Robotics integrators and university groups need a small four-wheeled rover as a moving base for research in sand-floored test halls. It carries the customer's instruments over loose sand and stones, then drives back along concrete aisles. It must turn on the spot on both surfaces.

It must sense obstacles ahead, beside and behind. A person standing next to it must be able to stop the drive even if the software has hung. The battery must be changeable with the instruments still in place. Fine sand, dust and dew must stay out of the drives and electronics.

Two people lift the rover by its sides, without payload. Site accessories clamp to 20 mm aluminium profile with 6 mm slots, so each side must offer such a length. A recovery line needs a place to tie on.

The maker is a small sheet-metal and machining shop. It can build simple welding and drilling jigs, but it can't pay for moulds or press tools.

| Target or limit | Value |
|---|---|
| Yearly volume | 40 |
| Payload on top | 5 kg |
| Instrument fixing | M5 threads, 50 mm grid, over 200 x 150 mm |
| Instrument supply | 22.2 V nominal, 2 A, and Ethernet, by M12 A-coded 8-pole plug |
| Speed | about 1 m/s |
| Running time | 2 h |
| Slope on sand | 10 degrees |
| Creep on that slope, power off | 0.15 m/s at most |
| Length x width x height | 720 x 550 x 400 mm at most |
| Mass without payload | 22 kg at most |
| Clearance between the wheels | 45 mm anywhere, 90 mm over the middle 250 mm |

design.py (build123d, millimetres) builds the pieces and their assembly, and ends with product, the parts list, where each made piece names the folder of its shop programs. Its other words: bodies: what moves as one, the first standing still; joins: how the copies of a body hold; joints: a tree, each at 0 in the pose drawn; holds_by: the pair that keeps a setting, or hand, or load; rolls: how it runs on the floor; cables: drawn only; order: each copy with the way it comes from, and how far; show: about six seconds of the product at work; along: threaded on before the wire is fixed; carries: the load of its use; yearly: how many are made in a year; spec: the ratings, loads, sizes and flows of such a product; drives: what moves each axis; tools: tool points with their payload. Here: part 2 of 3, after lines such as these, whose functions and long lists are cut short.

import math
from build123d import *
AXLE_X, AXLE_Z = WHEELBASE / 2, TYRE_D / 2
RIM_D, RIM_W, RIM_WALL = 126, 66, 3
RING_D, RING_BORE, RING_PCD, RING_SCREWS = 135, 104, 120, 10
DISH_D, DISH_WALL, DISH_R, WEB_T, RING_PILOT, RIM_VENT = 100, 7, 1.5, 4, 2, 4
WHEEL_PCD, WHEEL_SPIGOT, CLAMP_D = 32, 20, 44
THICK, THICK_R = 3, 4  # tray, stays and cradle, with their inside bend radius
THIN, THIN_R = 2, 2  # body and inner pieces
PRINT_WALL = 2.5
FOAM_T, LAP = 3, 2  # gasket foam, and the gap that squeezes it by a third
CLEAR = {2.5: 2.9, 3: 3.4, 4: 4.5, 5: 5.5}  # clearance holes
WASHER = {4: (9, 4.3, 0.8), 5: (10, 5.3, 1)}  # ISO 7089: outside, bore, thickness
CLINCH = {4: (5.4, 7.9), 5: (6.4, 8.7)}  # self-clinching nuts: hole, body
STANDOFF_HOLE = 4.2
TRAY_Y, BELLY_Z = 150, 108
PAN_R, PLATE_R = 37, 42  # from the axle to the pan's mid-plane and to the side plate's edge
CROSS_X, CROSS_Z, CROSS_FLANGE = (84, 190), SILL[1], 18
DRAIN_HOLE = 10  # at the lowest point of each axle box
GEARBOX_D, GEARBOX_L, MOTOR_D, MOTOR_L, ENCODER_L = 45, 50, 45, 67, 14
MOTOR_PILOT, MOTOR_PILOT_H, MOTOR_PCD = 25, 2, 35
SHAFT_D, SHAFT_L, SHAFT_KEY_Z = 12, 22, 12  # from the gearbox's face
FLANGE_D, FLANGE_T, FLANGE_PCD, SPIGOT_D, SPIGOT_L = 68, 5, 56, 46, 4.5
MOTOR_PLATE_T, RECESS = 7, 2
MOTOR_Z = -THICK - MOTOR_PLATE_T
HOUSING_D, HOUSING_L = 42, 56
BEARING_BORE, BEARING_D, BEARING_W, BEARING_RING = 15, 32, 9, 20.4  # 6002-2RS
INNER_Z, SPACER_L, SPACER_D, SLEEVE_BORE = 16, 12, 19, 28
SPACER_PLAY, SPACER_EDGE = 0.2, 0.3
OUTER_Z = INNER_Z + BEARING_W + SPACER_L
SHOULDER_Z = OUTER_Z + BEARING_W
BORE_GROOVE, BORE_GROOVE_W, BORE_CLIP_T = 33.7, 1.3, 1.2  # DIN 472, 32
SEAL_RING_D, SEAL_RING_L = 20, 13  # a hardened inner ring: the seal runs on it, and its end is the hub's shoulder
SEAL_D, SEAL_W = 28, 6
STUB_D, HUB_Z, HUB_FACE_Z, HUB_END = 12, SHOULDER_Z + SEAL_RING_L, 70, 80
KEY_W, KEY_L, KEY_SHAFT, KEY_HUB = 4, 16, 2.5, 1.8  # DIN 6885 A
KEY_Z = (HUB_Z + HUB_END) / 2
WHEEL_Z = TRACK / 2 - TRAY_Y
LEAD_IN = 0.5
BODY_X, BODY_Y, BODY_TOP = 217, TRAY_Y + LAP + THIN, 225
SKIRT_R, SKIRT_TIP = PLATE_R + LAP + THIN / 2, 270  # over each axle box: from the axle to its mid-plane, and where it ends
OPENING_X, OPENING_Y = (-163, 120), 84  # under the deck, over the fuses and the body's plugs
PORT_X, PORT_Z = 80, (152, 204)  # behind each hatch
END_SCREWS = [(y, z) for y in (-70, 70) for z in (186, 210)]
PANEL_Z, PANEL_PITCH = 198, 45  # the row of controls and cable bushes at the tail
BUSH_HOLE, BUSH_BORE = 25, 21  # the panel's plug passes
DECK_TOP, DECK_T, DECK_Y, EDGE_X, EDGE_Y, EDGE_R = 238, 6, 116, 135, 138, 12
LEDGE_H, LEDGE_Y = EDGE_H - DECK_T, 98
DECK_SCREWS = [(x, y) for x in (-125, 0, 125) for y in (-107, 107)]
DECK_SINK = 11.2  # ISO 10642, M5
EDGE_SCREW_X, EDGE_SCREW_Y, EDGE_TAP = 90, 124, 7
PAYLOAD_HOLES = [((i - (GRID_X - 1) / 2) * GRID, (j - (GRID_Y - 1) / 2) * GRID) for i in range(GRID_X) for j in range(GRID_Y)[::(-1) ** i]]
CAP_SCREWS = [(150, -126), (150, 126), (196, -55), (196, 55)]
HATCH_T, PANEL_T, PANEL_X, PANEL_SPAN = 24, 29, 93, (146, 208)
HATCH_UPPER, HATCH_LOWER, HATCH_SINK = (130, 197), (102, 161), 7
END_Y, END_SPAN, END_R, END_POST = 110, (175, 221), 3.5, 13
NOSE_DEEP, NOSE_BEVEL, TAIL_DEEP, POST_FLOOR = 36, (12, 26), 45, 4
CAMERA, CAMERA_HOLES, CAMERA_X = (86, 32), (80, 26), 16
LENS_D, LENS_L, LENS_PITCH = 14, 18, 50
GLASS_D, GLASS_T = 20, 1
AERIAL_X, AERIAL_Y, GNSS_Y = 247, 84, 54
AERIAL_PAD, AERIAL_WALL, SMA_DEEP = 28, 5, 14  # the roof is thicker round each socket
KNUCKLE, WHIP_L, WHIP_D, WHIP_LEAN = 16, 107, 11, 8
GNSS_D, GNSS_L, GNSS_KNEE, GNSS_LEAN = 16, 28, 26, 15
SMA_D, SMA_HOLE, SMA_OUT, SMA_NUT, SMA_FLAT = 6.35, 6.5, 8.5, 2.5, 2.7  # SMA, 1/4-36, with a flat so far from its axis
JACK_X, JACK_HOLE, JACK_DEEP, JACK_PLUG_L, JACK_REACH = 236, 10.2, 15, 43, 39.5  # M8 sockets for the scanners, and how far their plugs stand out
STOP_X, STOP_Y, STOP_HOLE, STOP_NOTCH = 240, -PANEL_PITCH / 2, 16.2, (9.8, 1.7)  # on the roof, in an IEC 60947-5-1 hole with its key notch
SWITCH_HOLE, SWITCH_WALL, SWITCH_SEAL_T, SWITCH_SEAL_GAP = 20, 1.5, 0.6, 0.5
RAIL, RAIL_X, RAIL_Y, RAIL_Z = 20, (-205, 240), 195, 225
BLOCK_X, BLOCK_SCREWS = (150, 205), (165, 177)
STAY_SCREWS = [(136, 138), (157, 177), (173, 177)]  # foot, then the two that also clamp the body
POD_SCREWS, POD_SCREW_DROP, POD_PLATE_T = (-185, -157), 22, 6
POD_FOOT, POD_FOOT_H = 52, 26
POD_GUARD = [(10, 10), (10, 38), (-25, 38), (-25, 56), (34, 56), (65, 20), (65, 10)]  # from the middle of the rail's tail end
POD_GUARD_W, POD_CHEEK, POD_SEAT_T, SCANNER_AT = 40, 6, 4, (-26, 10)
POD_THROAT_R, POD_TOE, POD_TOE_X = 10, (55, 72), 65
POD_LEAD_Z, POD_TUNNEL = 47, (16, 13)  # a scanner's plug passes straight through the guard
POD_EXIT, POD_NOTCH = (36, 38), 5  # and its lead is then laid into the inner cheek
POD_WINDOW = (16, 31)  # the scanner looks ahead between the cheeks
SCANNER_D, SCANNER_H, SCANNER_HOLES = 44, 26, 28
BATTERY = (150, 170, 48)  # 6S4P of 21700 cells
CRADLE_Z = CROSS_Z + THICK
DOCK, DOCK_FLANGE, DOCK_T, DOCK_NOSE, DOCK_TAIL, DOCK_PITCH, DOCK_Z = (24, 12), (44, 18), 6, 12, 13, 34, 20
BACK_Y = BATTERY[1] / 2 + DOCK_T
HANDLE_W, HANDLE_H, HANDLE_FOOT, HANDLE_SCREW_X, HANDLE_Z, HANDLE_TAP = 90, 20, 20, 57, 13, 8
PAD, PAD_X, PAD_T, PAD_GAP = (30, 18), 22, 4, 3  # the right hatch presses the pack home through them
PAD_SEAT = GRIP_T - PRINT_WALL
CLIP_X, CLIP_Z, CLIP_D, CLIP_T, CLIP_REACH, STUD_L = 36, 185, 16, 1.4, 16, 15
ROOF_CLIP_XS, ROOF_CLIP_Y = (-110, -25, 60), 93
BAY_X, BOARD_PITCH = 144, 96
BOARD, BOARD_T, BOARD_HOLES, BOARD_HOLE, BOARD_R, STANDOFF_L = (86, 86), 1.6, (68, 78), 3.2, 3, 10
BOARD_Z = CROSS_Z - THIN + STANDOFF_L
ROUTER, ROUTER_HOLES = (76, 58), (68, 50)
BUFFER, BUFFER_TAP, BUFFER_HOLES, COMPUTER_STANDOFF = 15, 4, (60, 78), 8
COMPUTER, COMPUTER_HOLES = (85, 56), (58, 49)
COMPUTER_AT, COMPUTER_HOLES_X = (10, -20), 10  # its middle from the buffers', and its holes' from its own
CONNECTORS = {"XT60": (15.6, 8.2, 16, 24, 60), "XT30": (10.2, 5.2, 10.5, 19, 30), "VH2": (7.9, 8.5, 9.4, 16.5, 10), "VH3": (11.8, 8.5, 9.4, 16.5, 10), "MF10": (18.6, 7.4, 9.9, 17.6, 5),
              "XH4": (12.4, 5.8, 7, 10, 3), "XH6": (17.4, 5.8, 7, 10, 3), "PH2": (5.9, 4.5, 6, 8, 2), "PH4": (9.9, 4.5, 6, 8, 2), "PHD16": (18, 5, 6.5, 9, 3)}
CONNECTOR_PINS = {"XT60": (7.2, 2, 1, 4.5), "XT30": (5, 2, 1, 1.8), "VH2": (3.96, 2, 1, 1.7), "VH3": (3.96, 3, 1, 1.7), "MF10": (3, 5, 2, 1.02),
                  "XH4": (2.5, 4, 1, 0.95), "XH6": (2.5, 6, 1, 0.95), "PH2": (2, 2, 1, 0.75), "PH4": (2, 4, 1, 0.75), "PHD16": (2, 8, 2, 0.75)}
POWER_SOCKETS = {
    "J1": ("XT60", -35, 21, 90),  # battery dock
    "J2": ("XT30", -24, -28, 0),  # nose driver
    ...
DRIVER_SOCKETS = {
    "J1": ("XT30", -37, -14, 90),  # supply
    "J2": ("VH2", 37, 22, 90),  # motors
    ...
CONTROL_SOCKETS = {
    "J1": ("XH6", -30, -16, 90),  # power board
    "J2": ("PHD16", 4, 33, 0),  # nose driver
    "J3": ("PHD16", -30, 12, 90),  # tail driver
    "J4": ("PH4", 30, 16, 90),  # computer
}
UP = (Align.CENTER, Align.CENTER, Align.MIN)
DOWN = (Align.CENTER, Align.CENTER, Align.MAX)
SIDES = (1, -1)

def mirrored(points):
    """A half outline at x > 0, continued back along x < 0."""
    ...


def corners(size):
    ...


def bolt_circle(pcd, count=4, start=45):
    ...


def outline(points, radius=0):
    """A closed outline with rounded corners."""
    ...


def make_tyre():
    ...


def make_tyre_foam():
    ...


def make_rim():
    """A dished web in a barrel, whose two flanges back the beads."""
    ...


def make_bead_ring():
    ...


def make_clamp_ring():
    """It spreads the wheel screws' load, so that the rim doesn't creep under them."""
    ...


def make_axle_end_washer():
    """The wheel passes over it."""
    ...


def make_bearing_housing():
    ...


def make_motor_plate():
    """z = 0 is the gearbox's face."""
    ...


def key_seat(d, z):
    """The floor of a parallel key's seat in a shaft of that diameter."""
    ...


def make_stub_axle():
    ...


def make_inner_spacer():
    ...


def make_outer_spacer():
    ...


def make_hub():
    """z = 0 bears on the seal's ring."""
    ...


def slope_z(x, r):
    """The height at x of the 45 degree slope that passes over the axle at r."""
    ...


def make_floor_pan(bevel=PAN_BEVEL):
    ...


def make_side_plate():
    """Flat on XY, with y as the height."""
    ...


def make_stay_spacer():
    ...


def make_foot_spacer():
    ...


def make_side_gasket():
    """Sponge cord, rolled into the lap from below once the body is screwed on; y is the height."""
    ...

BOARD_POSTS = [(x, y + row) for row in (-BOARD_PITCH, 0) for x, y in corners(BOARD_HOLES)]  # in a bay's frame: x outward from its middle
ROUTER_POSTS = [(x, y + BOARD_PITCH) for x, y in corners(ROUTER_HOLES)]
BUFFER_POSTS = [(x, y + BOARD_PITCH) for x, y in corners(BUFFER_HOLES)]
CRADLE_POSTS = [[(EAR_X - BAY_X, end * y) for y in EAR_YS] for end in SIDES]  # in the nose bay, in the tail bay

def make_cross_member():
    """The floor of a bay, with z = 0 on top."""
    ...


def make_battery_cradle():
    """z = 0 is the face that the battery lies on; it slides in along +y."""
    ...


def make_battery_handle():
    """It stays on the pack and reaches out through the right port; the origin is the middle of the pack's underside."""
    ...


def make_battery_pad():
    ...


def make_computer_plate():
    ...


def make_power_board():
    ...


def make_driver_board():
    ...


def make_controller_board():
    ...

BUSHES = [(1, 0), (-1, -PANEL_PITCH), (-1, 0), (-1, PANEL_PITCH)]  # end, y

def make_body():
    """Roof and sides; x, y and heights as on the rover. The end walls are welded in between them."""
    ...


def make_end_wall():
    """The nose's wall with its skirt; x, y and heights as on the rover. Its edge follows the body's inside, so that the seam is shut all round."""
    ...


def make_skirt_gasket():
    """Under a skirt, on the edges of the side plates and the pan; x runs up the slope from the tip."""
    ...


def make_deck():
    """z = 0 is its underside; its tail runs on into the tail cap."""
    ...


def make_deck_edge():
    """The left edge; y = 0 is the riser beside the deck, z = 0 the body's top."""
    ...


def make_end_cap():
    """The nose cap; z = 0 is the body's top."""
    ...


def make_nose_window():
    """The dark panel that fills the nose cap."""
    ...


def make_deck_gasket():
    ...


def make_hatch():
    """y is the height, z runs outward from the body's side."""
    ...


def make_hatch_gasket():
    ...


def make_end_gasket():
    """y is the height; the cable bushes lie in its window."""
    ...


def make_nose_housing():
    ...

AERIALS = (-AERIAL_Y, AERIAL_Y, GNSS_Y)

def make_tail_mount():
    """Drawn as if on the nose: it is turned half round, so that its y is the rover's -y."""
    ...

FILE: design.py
def make_left_pod():
    """The origin is the middle of the rail's tail end."""
    half, top, middle = RAIL / 2, max(z for x, z in POD_GUARD), Plane.XZ.offset(-SCANNER_AT[1])
    nose, plate, wall = max(x for x, z in POD_GUARD), -POD_SCREW_DROP - 7, PRINT_WALL + 0.5
    with BuildPart() as pod:
        with BuildSketch(middle) as guard:
            add(outline(POD_GUARD))
            fillet(guard.vertices().sort_by_distance(POD_GUARD[1])[0], POD_THROAT_R)
            fillet([v for v in guard.vertices() if (round(v.X), round(v.Y)) in POD_GUARD], 3)
        extrude(amount=POD_GUARD_W / 2, both=True)
        with BuildSketch(middle):  # hollow between two cheeks, open along the slope
            add(outline(POD_GUARD))
            offset(amount=-wall, kind=Kind.INTERSECTION)
            add(outline([(32, top - 9), (42, top), (nose + 4, 25), (nose - 10, 19)]))
            with Locations((0, POD_WINDOW[0])):
                Rectangle(nose + 4, POD_WINDOW[1] - POD_WINDOW[0], align=Align.MIN)
        extrude(amount=POD_GUARD_W / 2 - POD_CHEEK, both=True, mode=Mode.SUBTRACT)
        with Locations((-2, SCANNER_AT[1], half)):  # saddle on the rail
            Box(nose - 2, POD_GUARD_W, wall, align=(Align.MIN, Align.CENTER, Align.MIN))
        with BuildSketch(Plane.XY.offset(half)) as toe:  # screwed into the rail's top groove
            with Locations((sum(POD_TOE) / 2, 0)):
                Rectangle(POD_TOE[1] - POD_TOE[0], RAIL)
            fillet(toe.vertices().group_by(Axis.X)[-1], 6)
        extrude(amount=POD_PLATE_T)
        with Locations((POD_TOE_X, 0, top)):
            CounterBoreHole(CLEAR[5] / 2, WASHER[5][0] / 2 + 0.5, top - half - POD_PLATE_T)
        with BuildSketch(Plane.XZ.offset(-half)) as cheek:  # plate on the rail's outer face
            add(outline([(-2, half), (-2, plate), (nose - 7, plate), (nose - 7, half)]))
            fillet(cheek.vertices().group_by(Axis.Y)[0], 6)
            with Locations(*[(x - RAIL_X[0], z) for x in POD_SCREWS for z in (0, -POD_SCREW_DROP)]):
                Circle(CLEAR[5] / 2, mode=Mode.SUBTRACT)
        extrude(amount=POD_PLATE_T, dir=(0, 1, 0))
        with BuildSketch(Plane.XY.offset(half)) as foot:  # the scanner's seat, a cup that opens downward
            with Locations(SCANNER_AT):
                Rectangle(POD_FOOT, POD_FOOT)
            fillet(foot.vertices().group_by(Axis.X)[0], 16)
        extrude(amount=-POD_FOOT_H)
        with BuildSketch(Plane.XY.offset(half - POD_SEAT_T)):
            add(foot.sketch_local)
            offset(amount=-POD_SEAT_T)
        extrude(amount=-POD_FOOT_H, mode=Mode.SUBTRACT)
        with Locations((SCANNER_AT[0], half, half)):  # the plate runs on through the cup as a rib
            Box(POD_FOOT - POD_SEAT_T, POD_PLATE_T, POD_FOOT_H, align=(Align.CENTER, Align.MIN, Align.MAX))
        with Locations((*SCANNER_AT, half)), GridLocations(SCANNER_HOLES, SCANNER_HOLES, 2, 2):
            Cylinder(CLEAR[3] / 2, POD_SEAT_T, align=DOWN, mode=Mode.SUBTRACT)
        with BuildSketch(Plane.YZ):
            with Locations((SCANNER_AT[1], POD_LEAD_Z)):
                RectangleRounded(*POD_TUNNEL, 4)
        extrude(amount=nose, both=True, mode=Mode.SUBTRACT)
        with BuildSketch(middle):
            SlotCenterPoint((POD_EXIT[0] + 10, POD_EXIT[1] + 8), POD_EXIT, POD_NOTCH)
        extrude(amount=POD_GUARD_W, mode=Mode.SUBTRACT)
    return pod.part


def make_right_pod():
    with BuildPart() as pod:
        add(mirror(make_left_pod(), about=Plane.XZ, mode=Mode.PRIVATE))
    return pod.part


# ================================================================ Bought units
def make_gearbox():
    """The gearmotor's origin is the middle of its face; its shaft points to +z."""
    with BuildPart() as gearbox:
        Cylinder(GEARBOX_D / 2, GEARBOX_L, align=DOWN)
        chamfer(gearbox.edges().filter_by(GeomType.CIRCLE), LEAD_IN)
        Cylinder((MOTOR_PILOT - 0.05) / 2, MOTOR_PILOT_H, align=UP)
        Cylinder(SHAFT_D / 2 + 0.02, 24, mode=Mode.SUBTRACT)
        with Locations(*bolt_circle(MOTOR_PCD)):
            Cylinder(2, 6, align=DOWN, mode=Mode.SUBTRACT)
    return gearbox.part


def make_motor():
    with BuildPart() as motor:
        with Locations((0, 0, -GEARBOX_L)):
            Cylinder(MOTOR_D / 2, MOTOR_L, align=DOWN)
            chamfer(motor.edges().filter_by(GeomType.CIRCLE), 1.5)
    return motor.part


LEAD_POST, LEAD_SPAN = 24, (3.5, 10)  # the encoder cap's outlet: its height over the axis, and its two leads behind the motor


def make_encoder():
    with BuildPart() as cap:
        with Locations((0, 0, -GEARBOX_L - MOTOR_L)):
            Cylinder(GEARBOX_D / 2 - 1, ENCODER_L, align=DOWN)
            fillet(cap.edges().group_by(Axis.Z)[0], 2)
            Box(LEAD_POST, 10, ENCODER_L - 1, align=(Align.MIN, Align.CENTER, Align.MAX))
    return cap.part


def make_gearbox_shaft():
    with BuildPart() as shaft:
        with Locations((0, 0, SHAFT_L)):
            Cylinder((SHAFT_D - 0.02) / 2, SHAFT_L + 12, align=DOWN)
        chamfer(shaft.edges().group_by(Axis.Z)[-1], LEAD_IN)
        extrude(key_seat(SHAFT_D, SHAFT_KEY_Z), amount=SHAFT_D, mode=Mode.SUBTRACT)
    return shaft.part


def tube(outside, bore, high, edge=0):
    with BuildPart() as ring:
        Cylinder(outside / 2, high, align=UP)
        if edge:
            chamfer(ring.edges().filter_by(GeomType.CIRCLE), edge)
        Hole(bore / 2)
    return ring.part


def make_inner_ring():
    return tube(BEARING_RING, BEARING_BORE, BEARING_W)


def make_outer_ring():
    return tube(BEARING_D, BEARING_RING + 0.6, BEARING_W, 0.3)


def make_lip_seal():
    """z = 0 is its closed side, which faces the sand."""
    r, big, w = SEAL_RING_D / 2, SEAL_D / 2, SEAL_W
    with BuildPart() as seal:
        with BuildSketch(Plane.XZ):
            add(outline([(r + 1, 0), (big - 0.4, 0), (big, 0.7), (big, w - 0.7), (big - 0.4, w), (big - 1.2, w), (big - 1.2, 1.6), (r + 1.7, 1.6),
                         (r + 2, w - 1), (r + 1.3, w - 0.4), (r, w - 2), (r + 1, 1.6)]))
        revolve(axis=Axis.Z)
    return seal.part


def make_bore_circlip():
    outer, lug, back, gap = BORE_GROOVE / 2, 5.4, 3.2, 6.6
    with BuildPart() as clip:
        with BuildSketch():
            Circle(outer)
            with Locations((0, -0.2 * back)):
                Circle(outer - 0.8 * back, mode=Mode.SUBTRACT)
            with Locations((0, -outer)):
                Rectangle(gap + 2 * lug, 2 * lug)
            Circle(outer, mode=Mode.INTERSECT)
            Rectangle(gap, BEARING_D, align=(Align.CENTER, Align.MAX), mode=Mode.SUBTRACT)
            with Locations(*mirrored([((gap + lug) / 2 - 0.5, 3.2 - outer)])):
                Circle(1.1, mode=Mode.SUBTRACT)
        extrude(amount=BORE_CLIP_T)
    return clip.part


def make_key():
    with BuildPart() as key:
        with BuildSketch():
            SlotOverall(KEY_L, KEY_W)
        extrude(amount=KEY_W)
        chamfer(key.edges().filter_by(Axis.Z, reverse=True), 0.2)
    return key.part


def make_battery():
    with BuildPart() as pack:
        Box(*BATTERY, align=UP)
        fillet(pack.edges(), 3)
        with BuildSketch(Plane.XZ.offset(-BATTERY[1] / 2)):  # its socket
            with Locations((0, DOCK_Z)):
                RectangleRounded(*[v + 0.4 for v in DOCK], 2)
        extrude(amount=DOCK_NOSE + 0.5, mode=Mode.SUBTRACT)
        with Locations(Plane.XZ.offset(BATTERY[1] / 2)), Locations(*mirrored([(HANDLE_SCREW_X, HANDLE_Z)])):
            Cylinder(2, HANDLE_TAP, align=DOWN, mode=Mode.SUBTRACT)
    return pack.part


def make_battery_dock():
    """z = 0 lies on the cradle's back wall; its tapered nose centres the pack before the contacts meet."""
    with BuildPart() as dock:
        with BuildSketch(Plane.XY.offset(-DOCK_TAIL)):
            RectangleRounded(*DOCK, 2.5)
        extrude(amount=DOCK_TAIL + DOCK_T + DOCK_NOSE)
        chamfer(dock.edges().group_by(Axis.Z)[-1], 2)
        with BuildSketch():
            RectangleRounded(*DOCK_FLANGE, 3)
            with GridLocations(DOCK_PITCH, 0, 2, 1):
                Circle(1.5, mode=Mode.SUBTRACT)
        extrude(amount=DOCK_T)
    return dock.part


PORT_PITCH, PORT_H, PORT_OUT, USB_RISE = 18, 16, 1.5, 4.2  # the computer's row of ports; each USB stack has a port so far over and under its middle
USB, USB_GRIP = (12, 4.5, 9), (15, 7.5, 14)  # type A: the shell, and the moulding behind it
RJ45, RJ45_GRIP = (11.7, 8, 13), (13, 10, 10)
COAX_D, COAX_H, COAX_PLUG_H = 4, 4, 8
PLUG_TIGHT = 0.04  # a plug's sprung contacts


def computer_port(k, rise=0):
    """The mouth of a port, with z outward."""
    return Plane((-COMPUTER[0] / 2 - PORT_OUT, k * PORT_PITCH, BOARD_T + PORT_H / 2 + rise), x_dir=(0, 1, 0), z_dir=(-1, 0, 0)).location


USB_PORTS, NETWORK_PORT = [computer_port(k, s * USB_RISE) for k in (0, -1) for s in (-1, 1)], computer_port(1)


def make_computer():
    """Two USB stacks and Ethernet face -x; a header runs along each long edge."""
    long, wide = COMPUTER
    with BuildPart() as computer:
        with BuildSketch():
            RectangleRounded(long, wide, BOARD_R)
            with Locations((COMPUTER_HOLES_X, 0)), Locations(*corners(COMPUTER_HOLES)):
                Circle(1.35, mode=Mode.SUBTRACT)
        extrude(amount=BOARD_T)
        with Locations((-long / 2 - PORT_OUT, 0, BOARD_T)), GridLocations(0, PORT_PITCH, 1, 3):
            Box(19, 14, PORT_H, align=(Align.MIN, Align.CENTER, Align.MIN))
        for size, ports in ((USB, USB_PORTS), (RJ45, [NETWORK_PORT])):
            with Locations(*ports):
                Box(*size, align=DOWN, mode=Mode.SUBTRACT)
        with Locations((10, wide / 2 - 3.5, BOARD_T), (10, 3.5 - wide / 2, BOARD_T)):  # headers
            Box(46, 5, 8.5, align=UP)
        with Locations((10, 0, BOARD_T)):  # heat sink
            Box(36, 30, 4, align=UP)
            with GridLocations(0, 4, 1, 8):
                Box(36, 1.5, 12, align=UP)
    return computer.part


# The sockets for the body's leads stand along the router's inner edge
ROUTER_COAX, ROUTER_JACKS, ROUTER_PLUG, JACK_BOX = [(x, -24) for x in (12, 4, -4)], [(-20, 1), (-20, -19)], (-22, 19), 16


def make_router():
    with BuildPart() as router:
        with BuildSketch():
            RectangleRounded(*ROUTER, BOARD_R)
            with Locations(*corners(ROUTER_HOLES)):
                Circle(1.6, mode=Mode.SUBTRACT)
        extrude(amount=BOARD_T)
        with Locations((0, 0, BOARD_T)):
            with Locations((10, 2)):
                Box(34, 38, 5, align=UP)
            with Locations(*ROUTER_JACKS):
                Box(JACK_BOX, JACK_BOX, JACK_BOX, align=UP)
                with Locations((0, 0, JACK_BOX)):
                    Box(*RJ45, align=DOWN, mode=Mode.SUBTRACT)
            with Locations(ROUTER_PLUG):
                Box(9, 8, 12, align=UP)
            with Locations(*ROUTER_COAX):
                Cylinder(COAX_D / 2, COAX_H, align=UP)
    return router.part


def data_plug(shell, grip):
    """z = 0 is its port's mouth."""
    with BuildPart() as plug:
        Box(*grip, align=UP)
        fillet(plug.edges().filter_by(Axis.Z), 1.5)
        Box(shell[0], shell[1] + PLUG_TIGHT, shell[2], align=DOWN)
    return plug.part


def make_coax_plug():
    with BuildPart() as plug:
        Cylinder(COAX_D / 2 + 0.8, COAX_PLUG_H - 1, align=UP)
        chamfer(plug.edges().group_by(Axis.Z)[-1], 1)
        Cylinder((COAX_D - PLUG_TIGHT) / 2, COAX_H - 1, align=UP, mode=Mode.SUBTRACT)
    return plug.part


def make_camera():
    """z = 0 is the board's front; it looks along +z."""
    with BuildPart() as camera:
        Box(*CAMERA, BOARD_T, align=DOWN)
        with Locations(*corners(CAMERA_HOLES)):
            Hole(1.2)
        with GridLocations(LENS_PITCH, 0, 2, 1):
            Box(16, 16, 6, align=UP)
            Cylinder(LENS_D / 2, LENS_L, align=UP)
        chamfer(camera.edges().group_by(Axis.Z)[-1], 1)
        Box(10, 6, 6, align=DOWN)
    return camera.part


def make_camera_glass():
    with BuildPart() as glass:
        Cylinder(GLASS_D / 2, GLASS_T, align=DOWN)
    return glass.part


def make_scanner():
    with BuildPart() as scanner:
        with BuildSketch():
            RectangleRounded(SCANNER_D + 2, SCANNER_D + 2, 12)
        extrude(amount=8)
        Cylinder(SCANNER_D / 2 - 1.5, SCANNER_H, align=UP)  # window
        with Locations((0, 0, SCANNER_H)):
            Cylinder(SCANNER_D / 2 + 1, 7, align=DOWN)
        fillet(scanner.edges().group_by(Axis.Z)[-1], 2)
        with GridLocations(SCANNER_HOLES, SCANNER_HOLES, 2, 2):
            Cylinder(1.5, 6, align=UP, mode=Mode.SUBTRACT)
    return scanner.part


def make_sma_socket():
    """z = 0 is the panel's outer face."""
    with BuildPart() as socket:
        with BuildSketch(Plane.XY.offset(-AERIAL_WALL)):
            RegularPolygon(4, 6, major_radius=False)
        extrude(amount=-2)
        with Locations((0, 0, -SMA_DEEP)):
            Cylinder(1.8, 3, align=UP)
            with Locations((0, 0, 3)):
                Cylinder(SMA_D / 2, SMA_DEEP - 3 + SMA_OUT, align=UP)
        with Locations((SMA_FLAT, 0, -AERIAL_WALL)):
            Box(SMA_D, SMA_D, AERIAL_WALL + SMA_OUT, align=(Align.MIN, Align.CENTER, Align.MIN), mode=Mode.SUBTRACT)
    return socket.part


def hex_nut(d, flats, high):
    with BuildPart() as nut:
        with BuildSketch():
            RegularPolygon(flats / 2, 6, major_radius=False)
            Circle(d / 2, mode=Mode.SUBTRACT)
        extrude(amount=high)
    return nut.part


def make_antenna_base():
    """z = 0 stands on its socket's nut."""
    with BuildPart() as base:
        Cylinder(WHIP_D / 2 - 0.5, KNUCKLE + 4, align=UP)
        fillet(base.edges().group_by(Axis.Z)[-1], 2)
        with Locations((0, 0, KNUCKLE)):
            Box(WHIP_D, 4, 9, mode=Mode.SUBTRACT)
            Cylinder(1.25, WHIP_D, rotation=(90, 0, 0), mode=Mode.SUBTRACT)
        Cylinder(SMA_D / 2, 7, align=UP, mode=Mode.SUBTRACT)
    return base.part


def make_antenna_whip():
    """The origin is the pin of its knuckle."""
    with BuildPart() as whip:
        with BuildSketch(Plane.XZ):
            add(outline([(0, 5), (WHIP_D / 2 - 1, 5), (WHIP_D / 2, 7), (WHIP_D / 2 - 0.5, WHIP_L), (0, WHIP_L)]))
        revolve(axis=Axis.Z)
        fillet(whip.edges().group_by(Axis.Z)[-1], 3)
        with BuildSketch(Plane.XZ):
            SlotCenterPoint((0, 3), (0, 0), 8)
        extrude(amount=2, both=True)
        Cylinder(1.25, WHIP_D - 1, rotation=(90, 0, 0))
    return whip.part


def make_gnss_antenna():
    with BuildPart() as antenna:
        with Locations(Pos(0, 0, GNSS_KNEE) * Rot(0, -GNSS_LEAN, 0)):
            Cylinder(GNSS_D / 2, GNSS_L, align=UP)
        fillet(antenna.edges().filter_by(GeomType.CIRCLE), GNSS_D / 5)
        Cylinder(4.2, GNSS_KNEE + 3, align=UP)
        Cylinder(5, 10, align=UP)
        Cylinder(SMA_D / 2, 7, align=UP, mode=Mode.SUBTRACT)
    return antenna.part


# ---- Panel units, to their data sheets, with z = 0 on the outer face of the panel
STOP_D = 16  # threaded body in the hole
STOP_COLLAR = 20  # collar diameter
STOP_COLLAR_H = 5  # collar height
STOP_HEAD = 30  # mushroom head diameter
STOP_HEAD_H = 14  # head height
STOP_RISE = 27  # head's top above the panel
STOP_TRAVEL = 4  # travel to the latch
STOP_PANEL = 2  # panel thickness that it is drawn for
STOP_MAX_PANEL = 3.5  # thickest panel
STOP_NUT = 20  # fixing ring diameter
STOP_NUT_H = 4  # fixing ring height
STOP_DEEP = 28  # depth behind the panel's front, without solder tabs
STOP_BLOCK_W = 8.8  # width of one contact block
STOP_BLOCK_L = 17.8  # length of the contact blocks
STOP_BLOCKS = 2  # contact blocks side by side
STOP_TERM_W = 2.8  # solder tab's width
STOP_TERM_T = 0.5  # solder tab's thickness
STOP_TERM_L = 6  # solder tab's length
STOP_TABS = (STOP_BLOCK_W, STOP_BLOCK_L - 1.6 * STOP_TERM_W)  # from block to block, and along one


def make_stop_body():
    with BuildPart() as body:
        Cylinder(STOP_COLLAR / 2, STOP_COLLAR_H, align=(Align.CENTER, Align.CENTER, Align.MIN))
        fillet(body.edges().group_by(Axis.Z)[-1], 1.2)
        Cylinder(STOP_D / 2, STOP_MAX_PANEL + STOP_NUT_H + 2, rotation=(180, 0, 0), align=(Align.CENTER, Align.CENTER, Align.MIN))
        Box(*[v - 0.3 for v in STOP_NOTCH], STOP_PANEL, align=(Align.MIN, Align.CENTER, Align.MAX))  # the key against turning
        with Locations((0, 0, STOP_COLLAR_H)):
            Cylinder(0.41 * STOP_D + 0.15, 2 * STOP_TRAVEL + 2, mode=Mode.SUBTRACT)  # the head's stem slides here
    return body.part


def make_stop_head():
    with BuildPart() as head:
        with Locations((0, 0, STOP_RISE - STOP_HEAD_H / 2)):
            Cylinder(STOP_HEAD / 2, STOP_HEAD_H)
        fillet(head.edges().group_by(Axis.Z)[-1], 0.5 * STOP_HEAD_H)
        fillet(head.edges().group_by(Axis.Z)[0], 1.5)
        with Locations((0, 0, STOP_COLLAR_H - 0.8)):
            Cylinder(0.41 * STOP_D, STOP_RISE - STOP_COLLAR_H - 2, align=(Align.CENTER, Align.CENTER, Align.MIN))
        with BuildSketch(Plane.XY.offset(STOP_RISE)):  # arrows that show the way to turn
            for a in (0, 120, 240):
                SlotArc(CenterArc((0, 0), 0.19 * STOP_HEAD, a, 60), 0.035 * STOP_HEAD)
                with Locations(Location((0.19 * STOP_HEAD * math.cos(math.radians(a)), 0.19 * STOP_HEAD * math.sin(math.radians(a)), 0), (0, 0, a + 30))):
                    RegularPolygon(0.07 * STOP_HEAD, 3)
        extrude(amount=-0.7, mode=Mode.SUBTRACT)
    return head.part


def make_stop_nut():
    with BuildPart() as nut:
        with Locations((0, 0, -STOP_PANEL - STOP_NUT_H / 2)):
            Cylinder(STOP_NUT / 2, STOP_NUT_H)
            with PolarLocations(STOP_NUT / 2, 12):
                Cylinder(0.05 * STOP_NUT, STOP_NUT_H, mode=Mode.SUBTRACT)
            Cylinder(STOP_D / 2, STOP_NUT_H, mode=Mode.SUBTRACT)
    return nut.part


def make_stop_contacts():
    top = -STOP_MAX_PANEL - STOP_NUT_H - 2
    with BuildPart() as contacts:
        with Locations((0, 0, top - 3)):
            Box(STOP_COLLAR, STOP_COLLAR, 6)  # coupling on the body's end
        fillet(contacts.edges().filter_by(Axis.Z), 2)
        with Locations((0, 0, (top - 6 - STOP_DEEP) / 2)):
            with GridLocations(STOP_BLOCK_W, 0, STOP_BLOCKS, 1):
                Box(STOP_BLOCK_W - 0.3, STOP_BLOCK_L, STOP_DEEP + top - 6)
        with Locations((0, 0, -STOP_DEEP)), Locations(*corners(STOP_TABS)):
            Box(STOP_TERM_W, STOP_TERM_T, STOP_TERM_L, align=DOWN)
    return contacts.part


ROCKER_HOLE = 20  # hole in the panel
ROCKER_BEZEL = 23  # bezel's diameter
ROCKER_LIP = 2  # bezel's height above the panel
ROCKER_PANEL = SWITCH_WALL + SWITCH_SEAL_GAP  # what its wings grip
ROCKER_DEPTH = 14  # body behind the panel's front, without terminals
ROCKER_BALL = 16.6  # rocker's diameter
ROCKER_TIP = 10  # rocker's tilt to either side
ROCKER_TABS = [(0, -3.5), (0, 3.5)]  # terminals' places
ROCKER_TAB = 4.8  # terminals' width
ROCKER_TAB_T = 0.8  # terminals' thickness
ROCKER_TAB_L = 8  # terminals' length


def make_rocker_body():
    r, down = ROCKER_HOLE / 2 - 0.15, (Align.CENTER, Align.CENTER, Align.MAX)
    with BuildPart() as body:
        Cylinder(ROCKER_BEZEL / 2, ROCKER_LIP, align=(Align.CENTER, Align.CENTER, Align.MIN))
        fillet(body.edges().group_by(Axis.Z)[-1], ROCKER_LIP / 2)
        Cylinder(r, ROCKER_DEPTH, align=down)
        with BuildSketch(Plane.XZ):
            for s in (-1, 1):
                with BuildLine():
                    Polyline((s * (r - 1), -ROCKER_PANEL), (s * (r + 0.15), -ROCKER_PANEL), (s * (r + 0.7), -ROCKER_PANEL - 0.3), (s * (r - 0.2), -ROCKER_DEPTH + 1), (s * (r - 1), -ROCKER_DEPTH + 1), close=True)
                make_face()
        extrude(amount=2.5, both=True)  # sprung wings: their slope grips the hole's back edge
        Sphere(ROCKER_BALL / 2 + 0.2, mode=Mode.SUBTRACT)  # the seat that the rocker tips in
        with Locations(*[(x, y, 0.5 - ROCKER_DEPTH) for x, y in ROCKER_TABS]):
            Box(ROCKER_TAB, ROCKER_TAB_T, ROCKER_TAB_L + 0.5, align=down)
        with Locations(*[Location((x, y, 3 - ROCKER_DEPTH - ROCKER_TAB_L), (90, 0, 0)) for x, y in ROCKER_TABS]):
            Cylinder(ROCKER_TAB / 6, 2, mode=Mode.SUBTRACT)
    return body.part


def make_rocker_rocker():
    r, up = ROCKER_BALL / 2, ROCKER_LIP - 0.2
    with BuildPart() as rocker:
        with Locations(Location((0, 0, 0), (ROCKER_TIP, 0, 0))):
            Sphere(r)  # a ball cut to a rocker, so that it tips in its seat without a gap
            with Locations((0, 0, -r / 2)):
                Box(2 * r, 2 * r, r, align=(Align.CENTER, Align.CENTER, Align.MAX), mode=Mode.SUBTRACT)
            for side, align in ((1, Align.MIN), (-1, Align.MAX)):
                with Locations(Location((0, 0, up), (side * ROCKER_TIP, 0, 0))):
                    Box(3 * r, 3 * r, 2 * r, align=(Align.CENTER, align, Align.MIN), mode=Mode.SUBTRACT)
            with Locations(Location((0, 0, up), (ROCKER_TIP, 0, 0))):
                with Locations((0, r / 2, 0)):
                    Box(r / 12, r / 3, 0.4, mode=Mode.SUBTRACT)  # I
            with Locations(Location((0, 0, up), (-ROCKER_TIP, 0, 0))):
                with Locations((0, -r / 2, 0)):
                    Torus(r / 6, r / 24, mode=Mode.SUBTRACT)  # O
    return rocker.part


PAYLOAD_FLANGE, PAYLOAD_FLANGE_H, PAYLOAD_THREAD_L, PAYLOAD_DEEP, PAYLOAD_INSERT, CAP_THREAD_L = 20, 4, 15, 19, 8.4, 7


def make_payload_socket():
    """M12, A-coded, IEC 61076-2-101."""
    with BuildPart() as socket:
        Cylinder(PAYLOAD_FLANGE / 2, PAYLOAD_FLANGE_H, align=UP)
        chamfer(socket.edges().group_by(Axis.Z)[-1], LEAD_IN)
        Cylinder(8, PAYLOAD_THREAD_L, align=DOWN)
        with Locations((0, 0, PAYLOAD_FLANGE_H)):
            Cylinder(6, CAP_THREAD_L + 2, align=DOWN, mode=Mode.SUBTRACT)
        with Locations((0, 0, -PAYLOAD_DEEP)):  # insert and solder cups
            Cylinder(PAYLOAD_INSERT / 2, PAYLOAD_DEEP + PAYLOAD_FLANGE_H - 1, align=UP)
    return socket.part


def make_payload_cap():
    with BuildPart() as cap:
        Cylinder(8, 6, align=UP)
        chamfer(cap.edges().group_by(Axis.Z)[-1], 1)
        Cylinder(6, CAP_THREAD_L, align=DOWN)
        Cylinder(PAYLOAD_INSERT / 2 + 0.2, CAP_THREAD_L, align=DOWN, mode=Mode.SUBTRACT)
    return cap.part


def make_charge_socket():
    with BuildPart() as socket:
        Cylinder(6.9, 2, align=UP)
        Cylinder(6, 14, align=DOWN)
        with Locations((0, 0, 2)):
            Cylinder(3.15, 10, align=DOWN, mode=Mode.SUBTRACT)
        Cylinder(1.2, 9, align=DOWN)
        with Locations((0, 0, -14)), GridLocations(0, 4, 1, 2):
            Box(2.2, 0.4, 4.5, align=DOWN)
    return socket.part


def make_scanner_socket():
    with BuildPart() as socket:
        Cylinder(6.5, 3, align=UP)
        chamfer(socket.edges().group_by(Axis.Z)[-1], 0.4)
        Cylinder(5, JACK_DEEP - 3, align=DOWN)
        with Locations((0, 0, 3)):
            Cylinder(4, 7, align=DOWN, mode=Mode.SUBTRACT)
        with Locations((0, 0, 2.5)):  # insert and solder cups
            Cylinder(2.7, JACK_DEEP + 2.5, align=DOWN)
    return socket.part


def make_scanner_plug():
    """z = 0 is the front of its threaded ring."""
    with BuildPart() as plug:
        with BuildSketch(Plane.XZ):
            add(outline([(2.8, 0), (3.6, 0), (4, 0.4), (4, 6.5), (5, 6.5), (5, 11), (6.25, 11), (6.25, 33), (5.4, 33), (5.4, JACK_PLUG_L), (0, JACK_PLUG_L), (0, 7), (2.8, 7)]))
        revolve(axis=Axis.Z)
    return plug.part


def make_cable_bush():
    r = BUSH_HOLE / 2
    with BuildPart() as bush:
        with BuildSketch(Plane.XZ):
            add(outline([(BUSH_BORE / 2 + 0.6, 1.5), (r + 1.2, 1.5), (r + 1.2, 0), (r - 0.05, 0), (r - 0.05, -THIN), (r + 0.4, -THIN), (r - 0.5, -5), (BUSH_BORE / 2, -5), (BUSH_BORE / 2, 0.9)]))
        revolve(axis=Axis.Z)
        with Locations((0, 0, -0.5)), PolarLocations(r, 4):  # slits between its sprung fingers
            Box(4, 1.5, 5, align=DOWN, mode=Mode.SUBTRACT)
    return bush.part


def make_drain_valve():
    """z = 0 is the pan's underside; a flap in its head lets water out and the box breathe."""
    r = DRAIN_HOLE / 2
    with BuildPart() as valve:
        with BuildSketch(Plane.XZ):
            add(outline([(0, -2.5), (r + 1.5, -2.5), (r + 3, -1), (r + 3, 0), (r, 0), (r, THICK), (r + 0.7, THICK), (r - 0.5, THICK + 1.5), (r - 2, THICK + 1.5), (r - 2, -1), (0, -1)]))
        revolve(axis=Axis.Z)
        with Locations((0, 0, THICK)):  # notches level with the floor
            Box(3 * r, 2.5, 2, align=UP, mode=Mode.SUBTRACT)
    return valve.part


def make_roof_clip():
    """z = 0 sticks under the roof; two leads run along x."""
    with BuildPart() as clip:
        with BuildSketch(Plane.YZ):
            add(outline([(-7, 0), (7, 0), (7, -1.5), (5, -1.5), (5, -6.5), (-4.5, -6.5), (-4.5, -4), (-3.5, -4), (-3.5, -5.2), (3.6, -5.2), (3.6, -1.5), (-7, -1.5)]))
        extrude(amount=7, both=True)
    return clip.part


def make_harness_clip():
    """The bundle runs along y over the origin; the screw is at +x."""
    middle = CLIP_D / 2 + CLIP_T
    with BuildPart() as clip:
        with BuildSketch(Plane.XZ):
            with Locations((0, middle)):
                Circle(middle)
            Rectangle(CLIP_REACH + 6, 2 * CLIP_T, align=Align.MIN)
            with Locations((0, middle)):
                Circle(CLIP_D / 2, mode=Mode.SUBTRACT)
        extrude(amount=6, both=True)
        with Locations((CLIP_REACH, 0)):
            Hole(2.65)
    return clip.part


def make_rubber_mount():
    with BuildPart() as mount:
        Cylinder(BUFFER / 2, BUFFER, align=UP)
        Cylinder(2, 10, align=DOWN)
        with Locations((0, 0, BUFFER)):
            Cylinder(2, BUFFER_TAP, align=DOWN, mode=Mode.SUBTRACT)
    return mount.part


def make_socket(kind):
    (long, wide, high), (pitch, count, rows, hole) = CONNECTORS[kind][:3], CONNECTOR_PINS[kind]
    with BuildPart() as socket:
        Box(long, wide, high, align=UP)
        with BuildSketch(Plane.XY.offset(high)) as mouth:
            Rectangle(long - 1.4, wide - 1.4)
            chamfer(mouth.vertices().group_by(Axis.X)[0], 1)  # the key
        extrude(amount=-high / 2, mode=Mode.SUBTRACT)
        with GridLocations(pitch, pitch, count, rows):
            Cylinder(hole / 2 - 0.15, 2 * BOARD_T, align=DOWN)
    return socket.part


def make_plug(kind):
    long, wide, high, mated = CONNECTORS[kind][:4]
    with BuildPart() as plug:
        with BuildSketch(Plane.XY.offset(high)) as nose:
            Rectangle(long - 1.4, wide - 1.4)
            chamfer(nose.vertices().group_by(Axis.X)[0], 1)
        extrude(amount=0.3 - high / 2)
        with Locations((0, 0, high)):
            Box(long, wide, mated - high, align=UP)
        chamfer(plug.edges().group_by(Axis.Z)[-1], 0.5)
    return plug.part


# Screw heads by standard and thread: diameter, height
HEADS = {
    "ISO4762": {5: (8.5, 5)}, "ISO7380": {4: (7.6, 2.2), 5: (9.5, 2.75)}, "ISO10642": {4: (8.96, 2.48), 5: (DECK_SINK, 3.1)}, "ISO7045": {2.5: (5, 2.1), 3: (5.6, 2.4)},
    "TAPPING": {2.2: (4.2, 1.8), 2.9: (5.5, 2.4), 3.5: (6.6, 2.9)}, "ISO4026": {5: (5, 0)}, "ISO7380-2": {4: (7.2, 2.2)},
}


def make_screw(name):
    standard, size = name.split()
    d, length = map(float, size.lstrip("M").split("x"))
    wide, high = HEADS[standard][d]
    top = 0 if standard == "ISO10642" else high
    with BuildPart() as screw:
        Cylinder(d / 2, length, align=DOWN)
        chamfer(screw.edges().group_by(Axis.Z)[0], 0.12 * d)
        if standard == "ISO10642":
            Cone(d / 2, wide / 2, high, align=DOWN)
        elif high:
            Cylinder(wide / 2, high, align=UP)
            fillet(screw.edges().group_by(Axis.Z)[-1], high * (0.1 if standard == "ISO4762" else 0.8))
        if standard == "ISO7380-2":  # with a flange
            Cylinder(4.7, 0.8, align=UP)
        with BuildSketch(Plane.XY.offset(top)):
            if standard in ("ISO7045", "TAPPING"):
                Rectangle(d, d / 4)
                Rectangle(d / 4, d)
            else:
                RegularPolygon(d * {"ISO4762": 0.4, "ISO4026": 0.25}.get(standard, 0.3), 6, major_radius=False)
        extrude(amount=-0.45 * d, mode=Mode.SUBTRACT)
    return screw.part


def make_clinch_nut(d):
    with BuildPart() as nut:
        Cylinder(CLINCH[d][1] / 2, 2, align=UP)
        Cylinder(CLINCH[d][0] / 2, 0.9, align=DOWN)
        Hole(d / 2)
    return nut.part


def make_stud():
    with BuildPart() as stud:
        Cylinder(2.5, STUD_L, align=UP)
    return stud.part


def make_hammer_nut():
    """z = 0 bears under the groove's lips; the groove runs along x."""
    with BuildPart() as nut:
        Box(5.8, 10, 3.1, align=DOWN)
        chamfer(nut.edges().filter_by(Axis.X).group_by(Axis.Z)[0], 1)
        Box(5.8, 5.8, 1.3, align=UP)
        Hole(2.5)
    return nut.part


# ================================================================ Places
def place(origin, z_dir, x_dir=None):
    return Plane(origin, x_dir=x_dir, z_dir=z_dir).location


def each(frames, *spots):
    """Every spot in every frame."""
    return [frame * (spot if isinstance(spot, Location) else Pos(*spot)) for frame in frames for spot in spots]


def at_height(points, z):
    return [(x, y, z) for x, y in points]


FLIP, ABOUT = Rot(180, 0, 0), Rot(0, 0, 180)
BOTH_ENDS = [Location(), ABOUT]  # nose and tail, or left and right
WHEELS = {"nose left": (1, 1), "nose right": (1, -1), "tail right": (-1, -1), "tail left": (-1, 1)}
DRIVES = [place((end * AXLE_X, side * TRAY_Y, AXLE_Z), (0, side, 0), (0, 0, 1)) for end, side in WHEELS.values()]
HUBS = each(DRIVES, (0, 0, WHEEL_Z))
MOTORS = each(DRIVES, (0, 0, MOTOR_Z))
RINGS = each(HUBS, Pos(0, 0, RIM_W / 2), FLIP * Pos(0, 0, RIM_W / 2))
FLANKS = [place((0, side * BODY_Y, 0), (0, side, 0), (-side, 0, 0)) for side in SIDES]  # x along, y up, z outward
END_WALLS = [place((end * BODY_X, 0, 0), (end, 0, 0), (0, end, 0)) for end in SIDES]
SKIRTS = each(BOTH_ENDS, place((SKIRT_TIP, 0, slope_z(SKIRT_TIP, SKIRT_R)), (-1, 0, -1), (-1, 0, 1)))
TAIL_PANEL = END_WALLS[1] * Pos(0, PANEL_Z, TAIL_DEEP)
SWITCH, CHARGE = TAIL_PANEL * Pos(PANEL_PITCH, 0, SWITCH_SEAL_GAP), TAIL_PANEL * Pos(-PANEL_PITCH, 0)
STOP_AT = Pos(-STOP_X, STOP_Y, END_SPAN[1])
JACKS = [place((-JACK_X, side * END_Y, PANEL_Z), (0, side, 0), (1, 0, 0)) for side in SIDES]
SOCKETS_SMA = [Pos(-AERIAL_X, y, END_SPAN[1]) for y in AERIALS]
EYE = END_WALLS[0] * Pos(0, PANEL_Z, CAMERA_X)
BAYS = each(BOTH_ENDS, (BAY_X, 0, CROSS_Z))
BOARD_UP = BOARD_Z - CROSS_Z
CONTROL, POWER = each(BAYS, (0, -BOARD_PITCH, BOARD_UP))
DRIVERS = each(BAYS, (0, 0, BOARD_UP))
RADIO = BAYS[1] * Pos(0, BOARD_PITCH, BOARD_UP)
CARRIER = BAYS[0] * Pos(0, BOARD_PITCH, BUFFER)
HOST = CARRIER * Pos(*COMPUTER_AT, COMPUTER_STANDOFF)
HOST_POSTS = each([CARRIER * Pos(*COMPUTER_AT) * Pos(COMPUTER_HOLES_X, 0)], *corners(COMPUTER_HOLES))
USB_PLUGS = each([HOST], *USB_PORTS[:2], USB_PORTS[3])  # right scanner, left scanner, camera
NETWORK_PLUGS = [HOST * NETWORK_PORT, *each([RADIO], *at_height(ROUTER_JACKS, BOARD_T + JACK_BOX))]  # both ends of the computer's lead, then the payload's
COAX_PLUGS = each([RADIO], *at_height(ROUTER_COAX, BOARD_T + 1))
PACK = Pos(0, 0, CRADLE_Z)
DOCK_AT = place((0, BACK_Y, CRADLE_Z + DOCK_Z), (0, -1, 0), (1, 0, 0))

CLIPS = [place((s * CLIP_X, BACK_Y + THICK, CLIP_Z), (0, 1, 0), (0, 0, -1)) for s in SIDES]
POD_AT = [Pos(RAIL_X[0], side * RAIL_Y, RAIL_Z) for side in SIDES]
SCANNERS = [pod * Pos(SCANNER_AT[0], side * SCANNER_AT[1], RAIL / 2) for pod, side in zip(POD_AT, SIDES)]
RAIL_FACES = [place((x, side * (RAIL_Y + RAIL / 2), RAIL_Z), (0, side, 0), (1, 0, 0)) for side in SIDES for x in POD_SCREWS]
POD_LOWER = [Pos(0, 0, -POD_SCREW_DROP) * face for face in RAIL_FACES]
RAIL_TOPS = each(POD_AT, (POD_TOE_X, 0, RAIL / 2))
RAIL_SOLES = [place((end * x, side * RAIL_Y, RAIL_Z - RAIL / 2), (0, 0, -1), (1, 0, 0)) for end, side in WHEELS.values() for x in BLOCK_SCREWS]
RAIL_TIPS = [place((RAIL_X[1], side * RAIL_Y, RAIL_Z), (1, 0, 0), (0, 1, 0)) for side in SIDES]
STAY_SPOTS = [place((end * x, side * BODY_Y, z), (0, side, 0)) for end, side in WHEELS.values() for x, z in STAY_SCREWS]
BOSSES = each(STAY_SPOTS, (0, 0, -THIN - LAP - THICK))
BOARDS = {"Power board-1": (POWER, POWER_SOCKETS), "Driver board-1": (DRIVERS[0], DRIVER_SOCKETS), "Driver board-2": (DRIVERS[1], DRIVER_SOCKETS), "Controller board-1": (CONTROL, CONTROL_SOCKETS)}
# Every connector of a kind: its board, its reference, its place
PLUGGED = {kind: [(board, ref, frame * Pos(x, y, BOARD_T) * Rot(0, 0, turn)) for board, (frame, sockets) in BOARDS.items() for ref, (k, x, y, turn) in sockets.items() if k == kind] for kind in CONNECTORS}
# Machine screws go in with medium thread locker, which also seals their threads; those of hatches and deck have a locking patch
SCREWS = {
    "Ring screw": "TAPPING 2.9x13", "Wheel screw": "ISO7380 M5x16", "Axle end screw": "ISO7380 M5x12", "Housing screw": "ISO4762 M5x16",
    "Motor screw": "ISO10642 M4x10", "Dock screw": "ISO7045 M3x8", "Handle screw": "ISO7380 M4x8", "Stay screw": "ISO7380 M5x14",
    "Block screw": "ISO7380 M5x30", "Tether screw": "ISO7380 M5x12", "Pod rail screw": "ISO7380 M5x12", "Pod block screw": "ISO7380 M5x16",
    "Deck screw": "ISO10642 M5x20", "Deck plug": "ISO4026 M5x6", "Edge screw": "ISO7380 M4x8", "Cap screw": "TAPPING 3.5x9.5", "Upper hatch screw": "ISO7380-2 M4x30",
    "Lower hatch screw": "ISO7380-2 M4x12", "End screw": "ISO7380 M4x10", "Camera screw": "TAPPING 2.2x6.5", "Scanner screw": "ISO7045 M3x8",
    "Cradle screw": "ISO7380 M4x8", "Board screw": "ISO7045 M3x6", "Mount screw": "ISO7380 M4x6", "Computer screw": "ISO7045 M2.5x6",
}


def copies(piece, places):
    return [spot * piece for spot in places]


def screws(name, places):
    return copies(make_screw(SCREWS[name]), places)


def sockets(kind):
    return copies(make_socket(kind), [spot for board, ref, spot in PLUGGED[kind]])


def plugs(kind):
    return copies(make_plug(kind), [spot for board, ref, spot in PLUGGED[kind]])


if __name__ == "__main__":
    nut4, nut5 = make_clinch_nut(4), make_clinch_nut(5)
    washer4, washer5, key = tube(*WASHER[4]), tube(*WASHER[5]), make_key()
    on_washer4, on_washer5 = Pos(0, 0, WASHER[4][2]), Pos(0, 0, WASHER[5][2])
    flange_seats, mount_seats = each(DRIVES, *at_height(bolt_circle(FLANGE_PCD), FLANGE_T)), each([CARRIER], *at_height(corners(BUFFER_HOLES), THIN))
    end_seats, pod_rail_seats, pod_block_seats = each(END_WALLS, *at_height(END_SCREWS, POST_FLOOR)), each(RAIL_FACES + RAIL_TOPS, (0, 0, POD_PLATE_T)), each(POD_LOWER, (0, 0, POD_PLATE_T))
    bearing_seats = each(DRIVES, (0, 0, INNER_Z), (0, 0, OUTER_Z))
    board_posts = [*each(BAYS, *BOARD_POSTS), *each(BAYS[1:], *ROUTER_POSTS)]
    cradle_posts = [bay * Pos(*post) for bay, posts in zip(BAYS, CRADLE_POSTS) for post in posts]
    assembly = Compound(children=[
        Location() * make_floor_pan(),  # Floor pan-1
        *copies(make_side_plate(), each(FLANKS, (0, 0, -THIN - LAP - THICK))),  # Side plate
        *copies(make_side_gasket(), each(FLANKS, (0, 0, -THIN - LAP / 2))),  # Side gasket
        *copies(make_cross_member(), BAYS),  # Cross member
        *copies(make_stay_spacer(), [boss for k, boss in enumerate(BOSSES) if k % 3]),  # Stay spacer
        *copies(make_foot_spacer(), BOSSES[::3]),  # Foot spacer
        *copies(make_drain_valve(), each(BOTH_ENDS, (AXLE_X, 0, AXLE_Z - PAN_R - THICK / 2))),  # Drain valve
        *copies(nut4, each(cradle_posts + each(BAYS[:1], *BUFFER_POSTS), Pos(0, 0, -THIN) * FLIP)),  # Bay nut
        *copies(tube(STANDOFF_HOLE, 3, STANDOFF_L), each(board_posts, (0, 0, -THIN))),  # Board standoff
        *copies(make_bearing_housing(), DRIVES),  # Bearing housing
        *copies(make_motor_plate(), MOTORS),  # Motor plate
        *copies(make_gearbox(), MOTORS),  # Gearbox
        *copies(make_motor(), MOTORS),  # Motor
        *copies(make_encoder(), MOTORS),  # Encoder
        *copies(make_gearbox_shaft(), MOTORS),  # Gearbox shaft
        *copies(key, each(MOTORS, place((SHAFT_D / 2 - KEY_SHAFT, 0, SHAFT_KEY_Z), (1, 0, 0), (0, 0, 1)))),  # Motor key
        *screws("Motor screw", each(MOTORS, *at_height(bolt_circle(MOTOR_PCD), MOTOR_PLATE_T - RECESS))),  # Motor screw
        *copies(washer5, flange_seats),  # Housing washer
        *screws("Housing screw", each(flange_seats, on_washer5)),  # Housing screw
        *copies(make_stub_axle(), DRIVES),  # Stub axle
        *copies(make_inner_ring(), bearing_seats),  # Bearing inner ring
        *copies(make_outer_ring(), bearing_seats),  # Bearing outer ring
        *copies(make_inner_spacer(), each(DRIVES, (0, 0, INNER_Z + BEARING_W))),  # Inner spacer
        *copies(make_outer_spacer(), each(DRIVES, (0, 0, INNER_Z + BEARING_W))),  # Outer spacer
        *copies(tube(SEAL_RING_D, BEARING_BORE, SEAL_RING_L, SPACER_EDGE), each(DRIVES, (0, 0, SHOULDER_Z))),  # Seal ring
        *copies(make_bore_circlip(), each(DRIVES, (0, 0, INNER_Z - BORE_CLIP_T))),  # Bore circlip
        *copies(make_lip_seal(), each(DRIVES, Pos(0, 0, HOUSING_L) * FLIP)),  # Lip seal
        *copies(key, each(DRIVES, place((STUB_D / 2 - KEY_SHAFT, 0, KEY_Z), (1, 0, 0), (0, 0, 1)))),  # Key
        *copies(make_hub(), each(DRIVES, (0, 0, HUB_Z))),  # Hub
        *copies(make_axle_end_washer(), each(DRIVES, (0, 0, HUB_END))),  # Axle end washer
        *screws("Axle end screw", each(DRIVES, (0, 0, HUB_END + THICK))),  # Axle end screw
        *copies(make_tyre(), HUBS),  # Tyre
        *copies(make_tyre_foam(), HUBS),  # Tyre foam
        *copies(make_rim(), HUBS),  # Rim
        *copies(make_bead_ring(), RINGS),  # Bead ring
        *screws("Ring screw", each(RINGS, *at_height(bolt_circle(RING_PCD, RING_SCREWS, 0), THICK))),  # Ring screw
        *copies(make_clamp_ring(), each(DRIVES, (0, 0, HUB_FACE_Z + WEB_T))),  # Clamp ring
        *screws("Wheel screw", each(DRIVES, *at_height(bolt_circle(WHEEL_PCD), HUB_FACE_Z + WEB_T + THICK))),  # Wheel screw
        PACK * make_battery_cradle(),  # Battery cradle-1
        *screws("Cradle screw", each(cradle_posts, (0, 0, THICK))),  # Cradle screw
        DOCK_AT * make_battery_dock(),  # Battery dock-1
        *screws("Dock screw", each([DOCK_AT], *[Pos(s * DOCK_PITCH / 2, 0, -THICK) * FLIP for s in SIDES])),  # Dock screw
        *copies(make_stud(), each(CLIPS, (0, 0, -THICK))),  # Clip stud
        *copies(make_harness_clip(), each(CLIPS, (-CLIP_REACH, 0, 0))),  # Harness clip
        *copies(washer5, each(CLIPS, (0, 0, 2 * CLIP_T))),  # Clip washer
        *copies(hex_nut(5, 8, 6), each(CLIPS, Pos(0, 0, 2 * CLIP_T) * on_washer5)),  # Clip nut
        *copies(make_battery_pad(), [place((s * PAD_X, -BODY_Y - PAD_SEAT, CRADLE_Z + HANDLE_Z), (0, 1, 0), (1, 0, 0)) for s in SIDES]),  # Battery pad
        PACK * make_battery(),  # Battery-1
        PACK * make_battery_handle(),  # Battery handle-1
        *screws("Handle screw", each([PACK], *[place((s * HANDLE_SCREW_X, -BATTERY[1] / 2 - THIN, HANDLE_Z), (0, -1, 0)) for s in SIDES])),  # Handle screw
        POWER * make_power_board(),  # Power board-1
        *copies(make_driver_board(), DRIVERS),  # Driver board
        CONTROL * make_controller_board(),  # Controller board-1
        RADIO * make_router(),  # Router-1
        *screws("Board screw", each(board_posts, (0, 0, BOARD_UP + BOARD_T))),  # Board screw
        *sockets("XT60"),  # XT60 socket
        *plugs("XT60"),  # XT60 plug
        *sockets("XT30"),  # XT30 socket
        *plugs("XT30"),  # XT30 plug
        *sockets("VH2"),  # VH2 socket
        *plugs("VH2"),  # VH2 plug
        *sockets("VH3"),  # VH3 socket
        *plugs("VH3"),  # VH3 plug
        *sockets("MF10"),  # MF10 socket
        *plugs("MF10"),  # MF10 plug
        *sockets("XH4"),  # XH4 socket
        *plugs("XH4"),  # XH4 plug
        *sockets("XH6"),  # XH6 socket
        *plugs("XH6"),  # XH6 plug
        *sockets("PH2"),  # PH2 socket
        *plugs("PH2"),  # PH2 plug
        *sockets("PH4"),  # PH4 socket
        *plugs("PH4"),  # PH4 plug
        *sockets("PHD16"),  # PHD16 socket
        *plugs("PHD16"),  # PHD16 plug
        *copies(data_plug(USB, USB_GRIP), USB_PLUGS),  # USB plug
        *copies(data_plug(RJ45, RJ45_GRIP), NETWORK_PLUGS),  # Network plug
        *copies(make_coax_plug(), COAX_PLUGS),  # Coax plug
        *copies(make_rubber_mount(), each(BAYS[:1], *BUFFER_POSTS)),  # Rubber mount
        CARRIER * make_computer_plate(),  # Computer plate-1
        *copies(washer4, mount_seats),  # Mount washer
        *screws("Mount screw", each(mount_seats, on_washer4)),  # Mount screw
        *copies(tube(STANDOFF_HOLE, 2.5, COMPUTER_STANDOFF), HOST_POSTS),  # Computer standoff
        HOST * make_computer(),  # Computer-1
        *screws("Computer screw", each(HOST_POSTS, (0, 0, COMPUTER_STANDOFF + BOARD_T))),  # Computer screw
        Location() * make_body(),  # Body-1
        *copies(make_end_wall(), BOTH_ENDS),  # End wall
        *copies(make_roof_clip(), [Pos(x, ROOF_CLIP_Y, BODY_TOP - THIN) for x in ROOF_CLIP_XS]),  # Roof clip
        *copies(nut5, [Pos(x, y, BODY_TOP - THIN) * FLIP for x, y in DECK_SCREWS]),  # Deck nut
        *copies(nut4, each(each(FLANKS, *mirrored([HATCH_UPPER, HATCH_LOWER])) + each(END_WALLS, *END_SCREWS), Pos(0, 0, -THIN) * FLIP)),  # Body nut
        *copies(make_skirt_gasket(), each(SKIRTS, (0, 0, THIN / 2))),  # Skirt gasket
        *copies(make_end_gasket(), END_WALLS),  # End gasket
        *copies(make_cable_bush(), [place((end * BODY_X, y, PANEL_Z), (end, 0, 0)) for end, y in BUSHES]),  # Cable bush
        *copies(make_deck_edge(), each(BOTH_ENDS, (0, DECK_Y, BODY_TOP))),  # Deck edge
        *screws("Edge screw", each(BOTH_ENDS, *[Pos(s * EDGE_SCREW_X, EDGE_SCREW_Y, BODY_TOP - THIN) * FLIP for s in SIDES])),  # Edge screw
        *copies(make_end_cap(), each(BOTH_ENDS, (0, 0, BODY_TOP))),  # End cap
        *screws("Cap screw", each(BOTH_ENDS, *[Pos(x, y, BODY_TOP - THIN) * FLIP for x, y in CAP_SCREWS])),  # Cap screw
        Pos(0, 0, BODY_TOP + LEDGE_H) * make_nose_window(),  # Nose window-1
        Pos(sum(OPENING_X) / 2, 0, BODY_TOP) * make_deck_gasket(),  # Deck gasket-1
        Pos(0, 0, BODY_TOP + LEDGE_H) * make_deck(),  # Deck-1
        *screws("Deck plug", [Pos(x, y, DECK_TOP) for x, y in PAYLOAD_HOLES]),  # Deck plug
        *screws("Deck screw", [Pos(x, y, DECK_TOP) for x, y in DECK_SCREWS]),  # Deck screw
        *copies(make_hatch(), FLANKS),  # Hatch
        *copies(make_hatch_gasket(), each(FLANKS, (0, sum(PORT_Z) / 2, LAP - FOAM_T))),  # Hatch gasket
        *screws("Upper hatch screw", each(FLANKS, *at_height(mirrored([HATCH_UPPER]), HATCH_T))),  # Upper hatch screw
        *screws("Lower hatch screw", each(FLANKS, *at_height(mirrored([HATCH_LOWER]), HATCH_SINK))),  # Lower hatch screw
        Pos(BODY_X, 0, 0) * make_nose_housing(),  # Nose housing-1
        EYE * make_camera(),  # Camera-1
        *copies(make_camera_glass(), each([EYE], *[(s * LENS_PITCH / 2, 0, NOSE_DEEP - CAMERA_X) for s in SIDES])),  # Camera glass
        *screws("Camera screw", each([EYE], *[Pos(x, y, -BOARD_T) * FLIP for x, y in corners(CAMERA_HOLES)])),  # Camera screw
        ABOUT * Pos(BODY_X, 0, 0) * make_tail_mount(),  # Tail mount-1
        *copies(washer4, end_seats),  # End washer
        *screws("End screw", each(end_seats, on_washer4)),  # End screw
        STOP_AT * make_stop_body(),  # Stop button-1
        STOP_AT * make_stop_head(),  # Stop button head-1
        STOP_AT * Pos(0, 0, STOP_PANEL - PRINT_WALL) * make_stop_nut(),  # Stop button nut-1
        STOP_AT * make_stop_contacts(),  # Stop button contacts-1
        TAIL_PANEL * make_payload_socket(),  # Payload socket-1
        TAIL_PANEL * Pos(0, 0, -PRINT_WALL - 3) * hex_nut(16, 19, 3),  # Payload socket nut-1
        TAIL_PANEL * Pos(0, 0, PAYLOAD_FLANGE_H) * make_payload_cap(),  # Payload cap-1
        SWITCH * Pos(0, 0, -SWITCH_SEAL_T) * tube(ROCKER_BEZEL, SWITCH_HOLE + 0.6, SWITCH_SEAL_T),  # Main switch seal-1
        SWITCH * make_rocker_body(),  # Main switch-1
        SWITCH * make_rocker_rocker(),  # Main switch rocker-1
        CHARGE * make_charge_socket(),  # Charge socket-1
        CHARGE * Pos(0, 0, -PRINT_WALL - 4) * hex_nut(12, 14, 4),  # Charge socket nut-1
        *copies(make_scanner_socket(), JACKS),  # Scanner socket
        *copies(hex_nut(10, 12, 2.5), each(JACKS, (0, 0, -PRINT_WALL - 2.5))),  # Scanner socket nut
        *copies(make_scanner_plug(), each(JACKS, (0, 0, JACK_REACH - JACK_PLUG_L))),  # Scanner plug
        *copies(make_sma_socket(), SOCKETS_SMA),  # SMA socket
        *copies(hex_nut(SMA_D, 8, SMA_NUT), SOCKETS_SMA),  # SMA nut
        *copies(make_antenna_base(), each(SOCKETS_SMA[:2], (0, 0, SMA_NUT))),  # Antenna base
        *copies(make_antenna_whip(), [sma * Pos(0, 0, SMA_NUT + KNUCKLE) * Rot(0, lean, 0) for sma, lean in zip(SOCKETS_SMA, (0, -WHIP_LEAN))]),  # Antenna whip
        SOCKETS_SMA[2] * Pos(0, 0, SMA_NUT) * make_gnss_antenna(),  # Satellite antenna-1
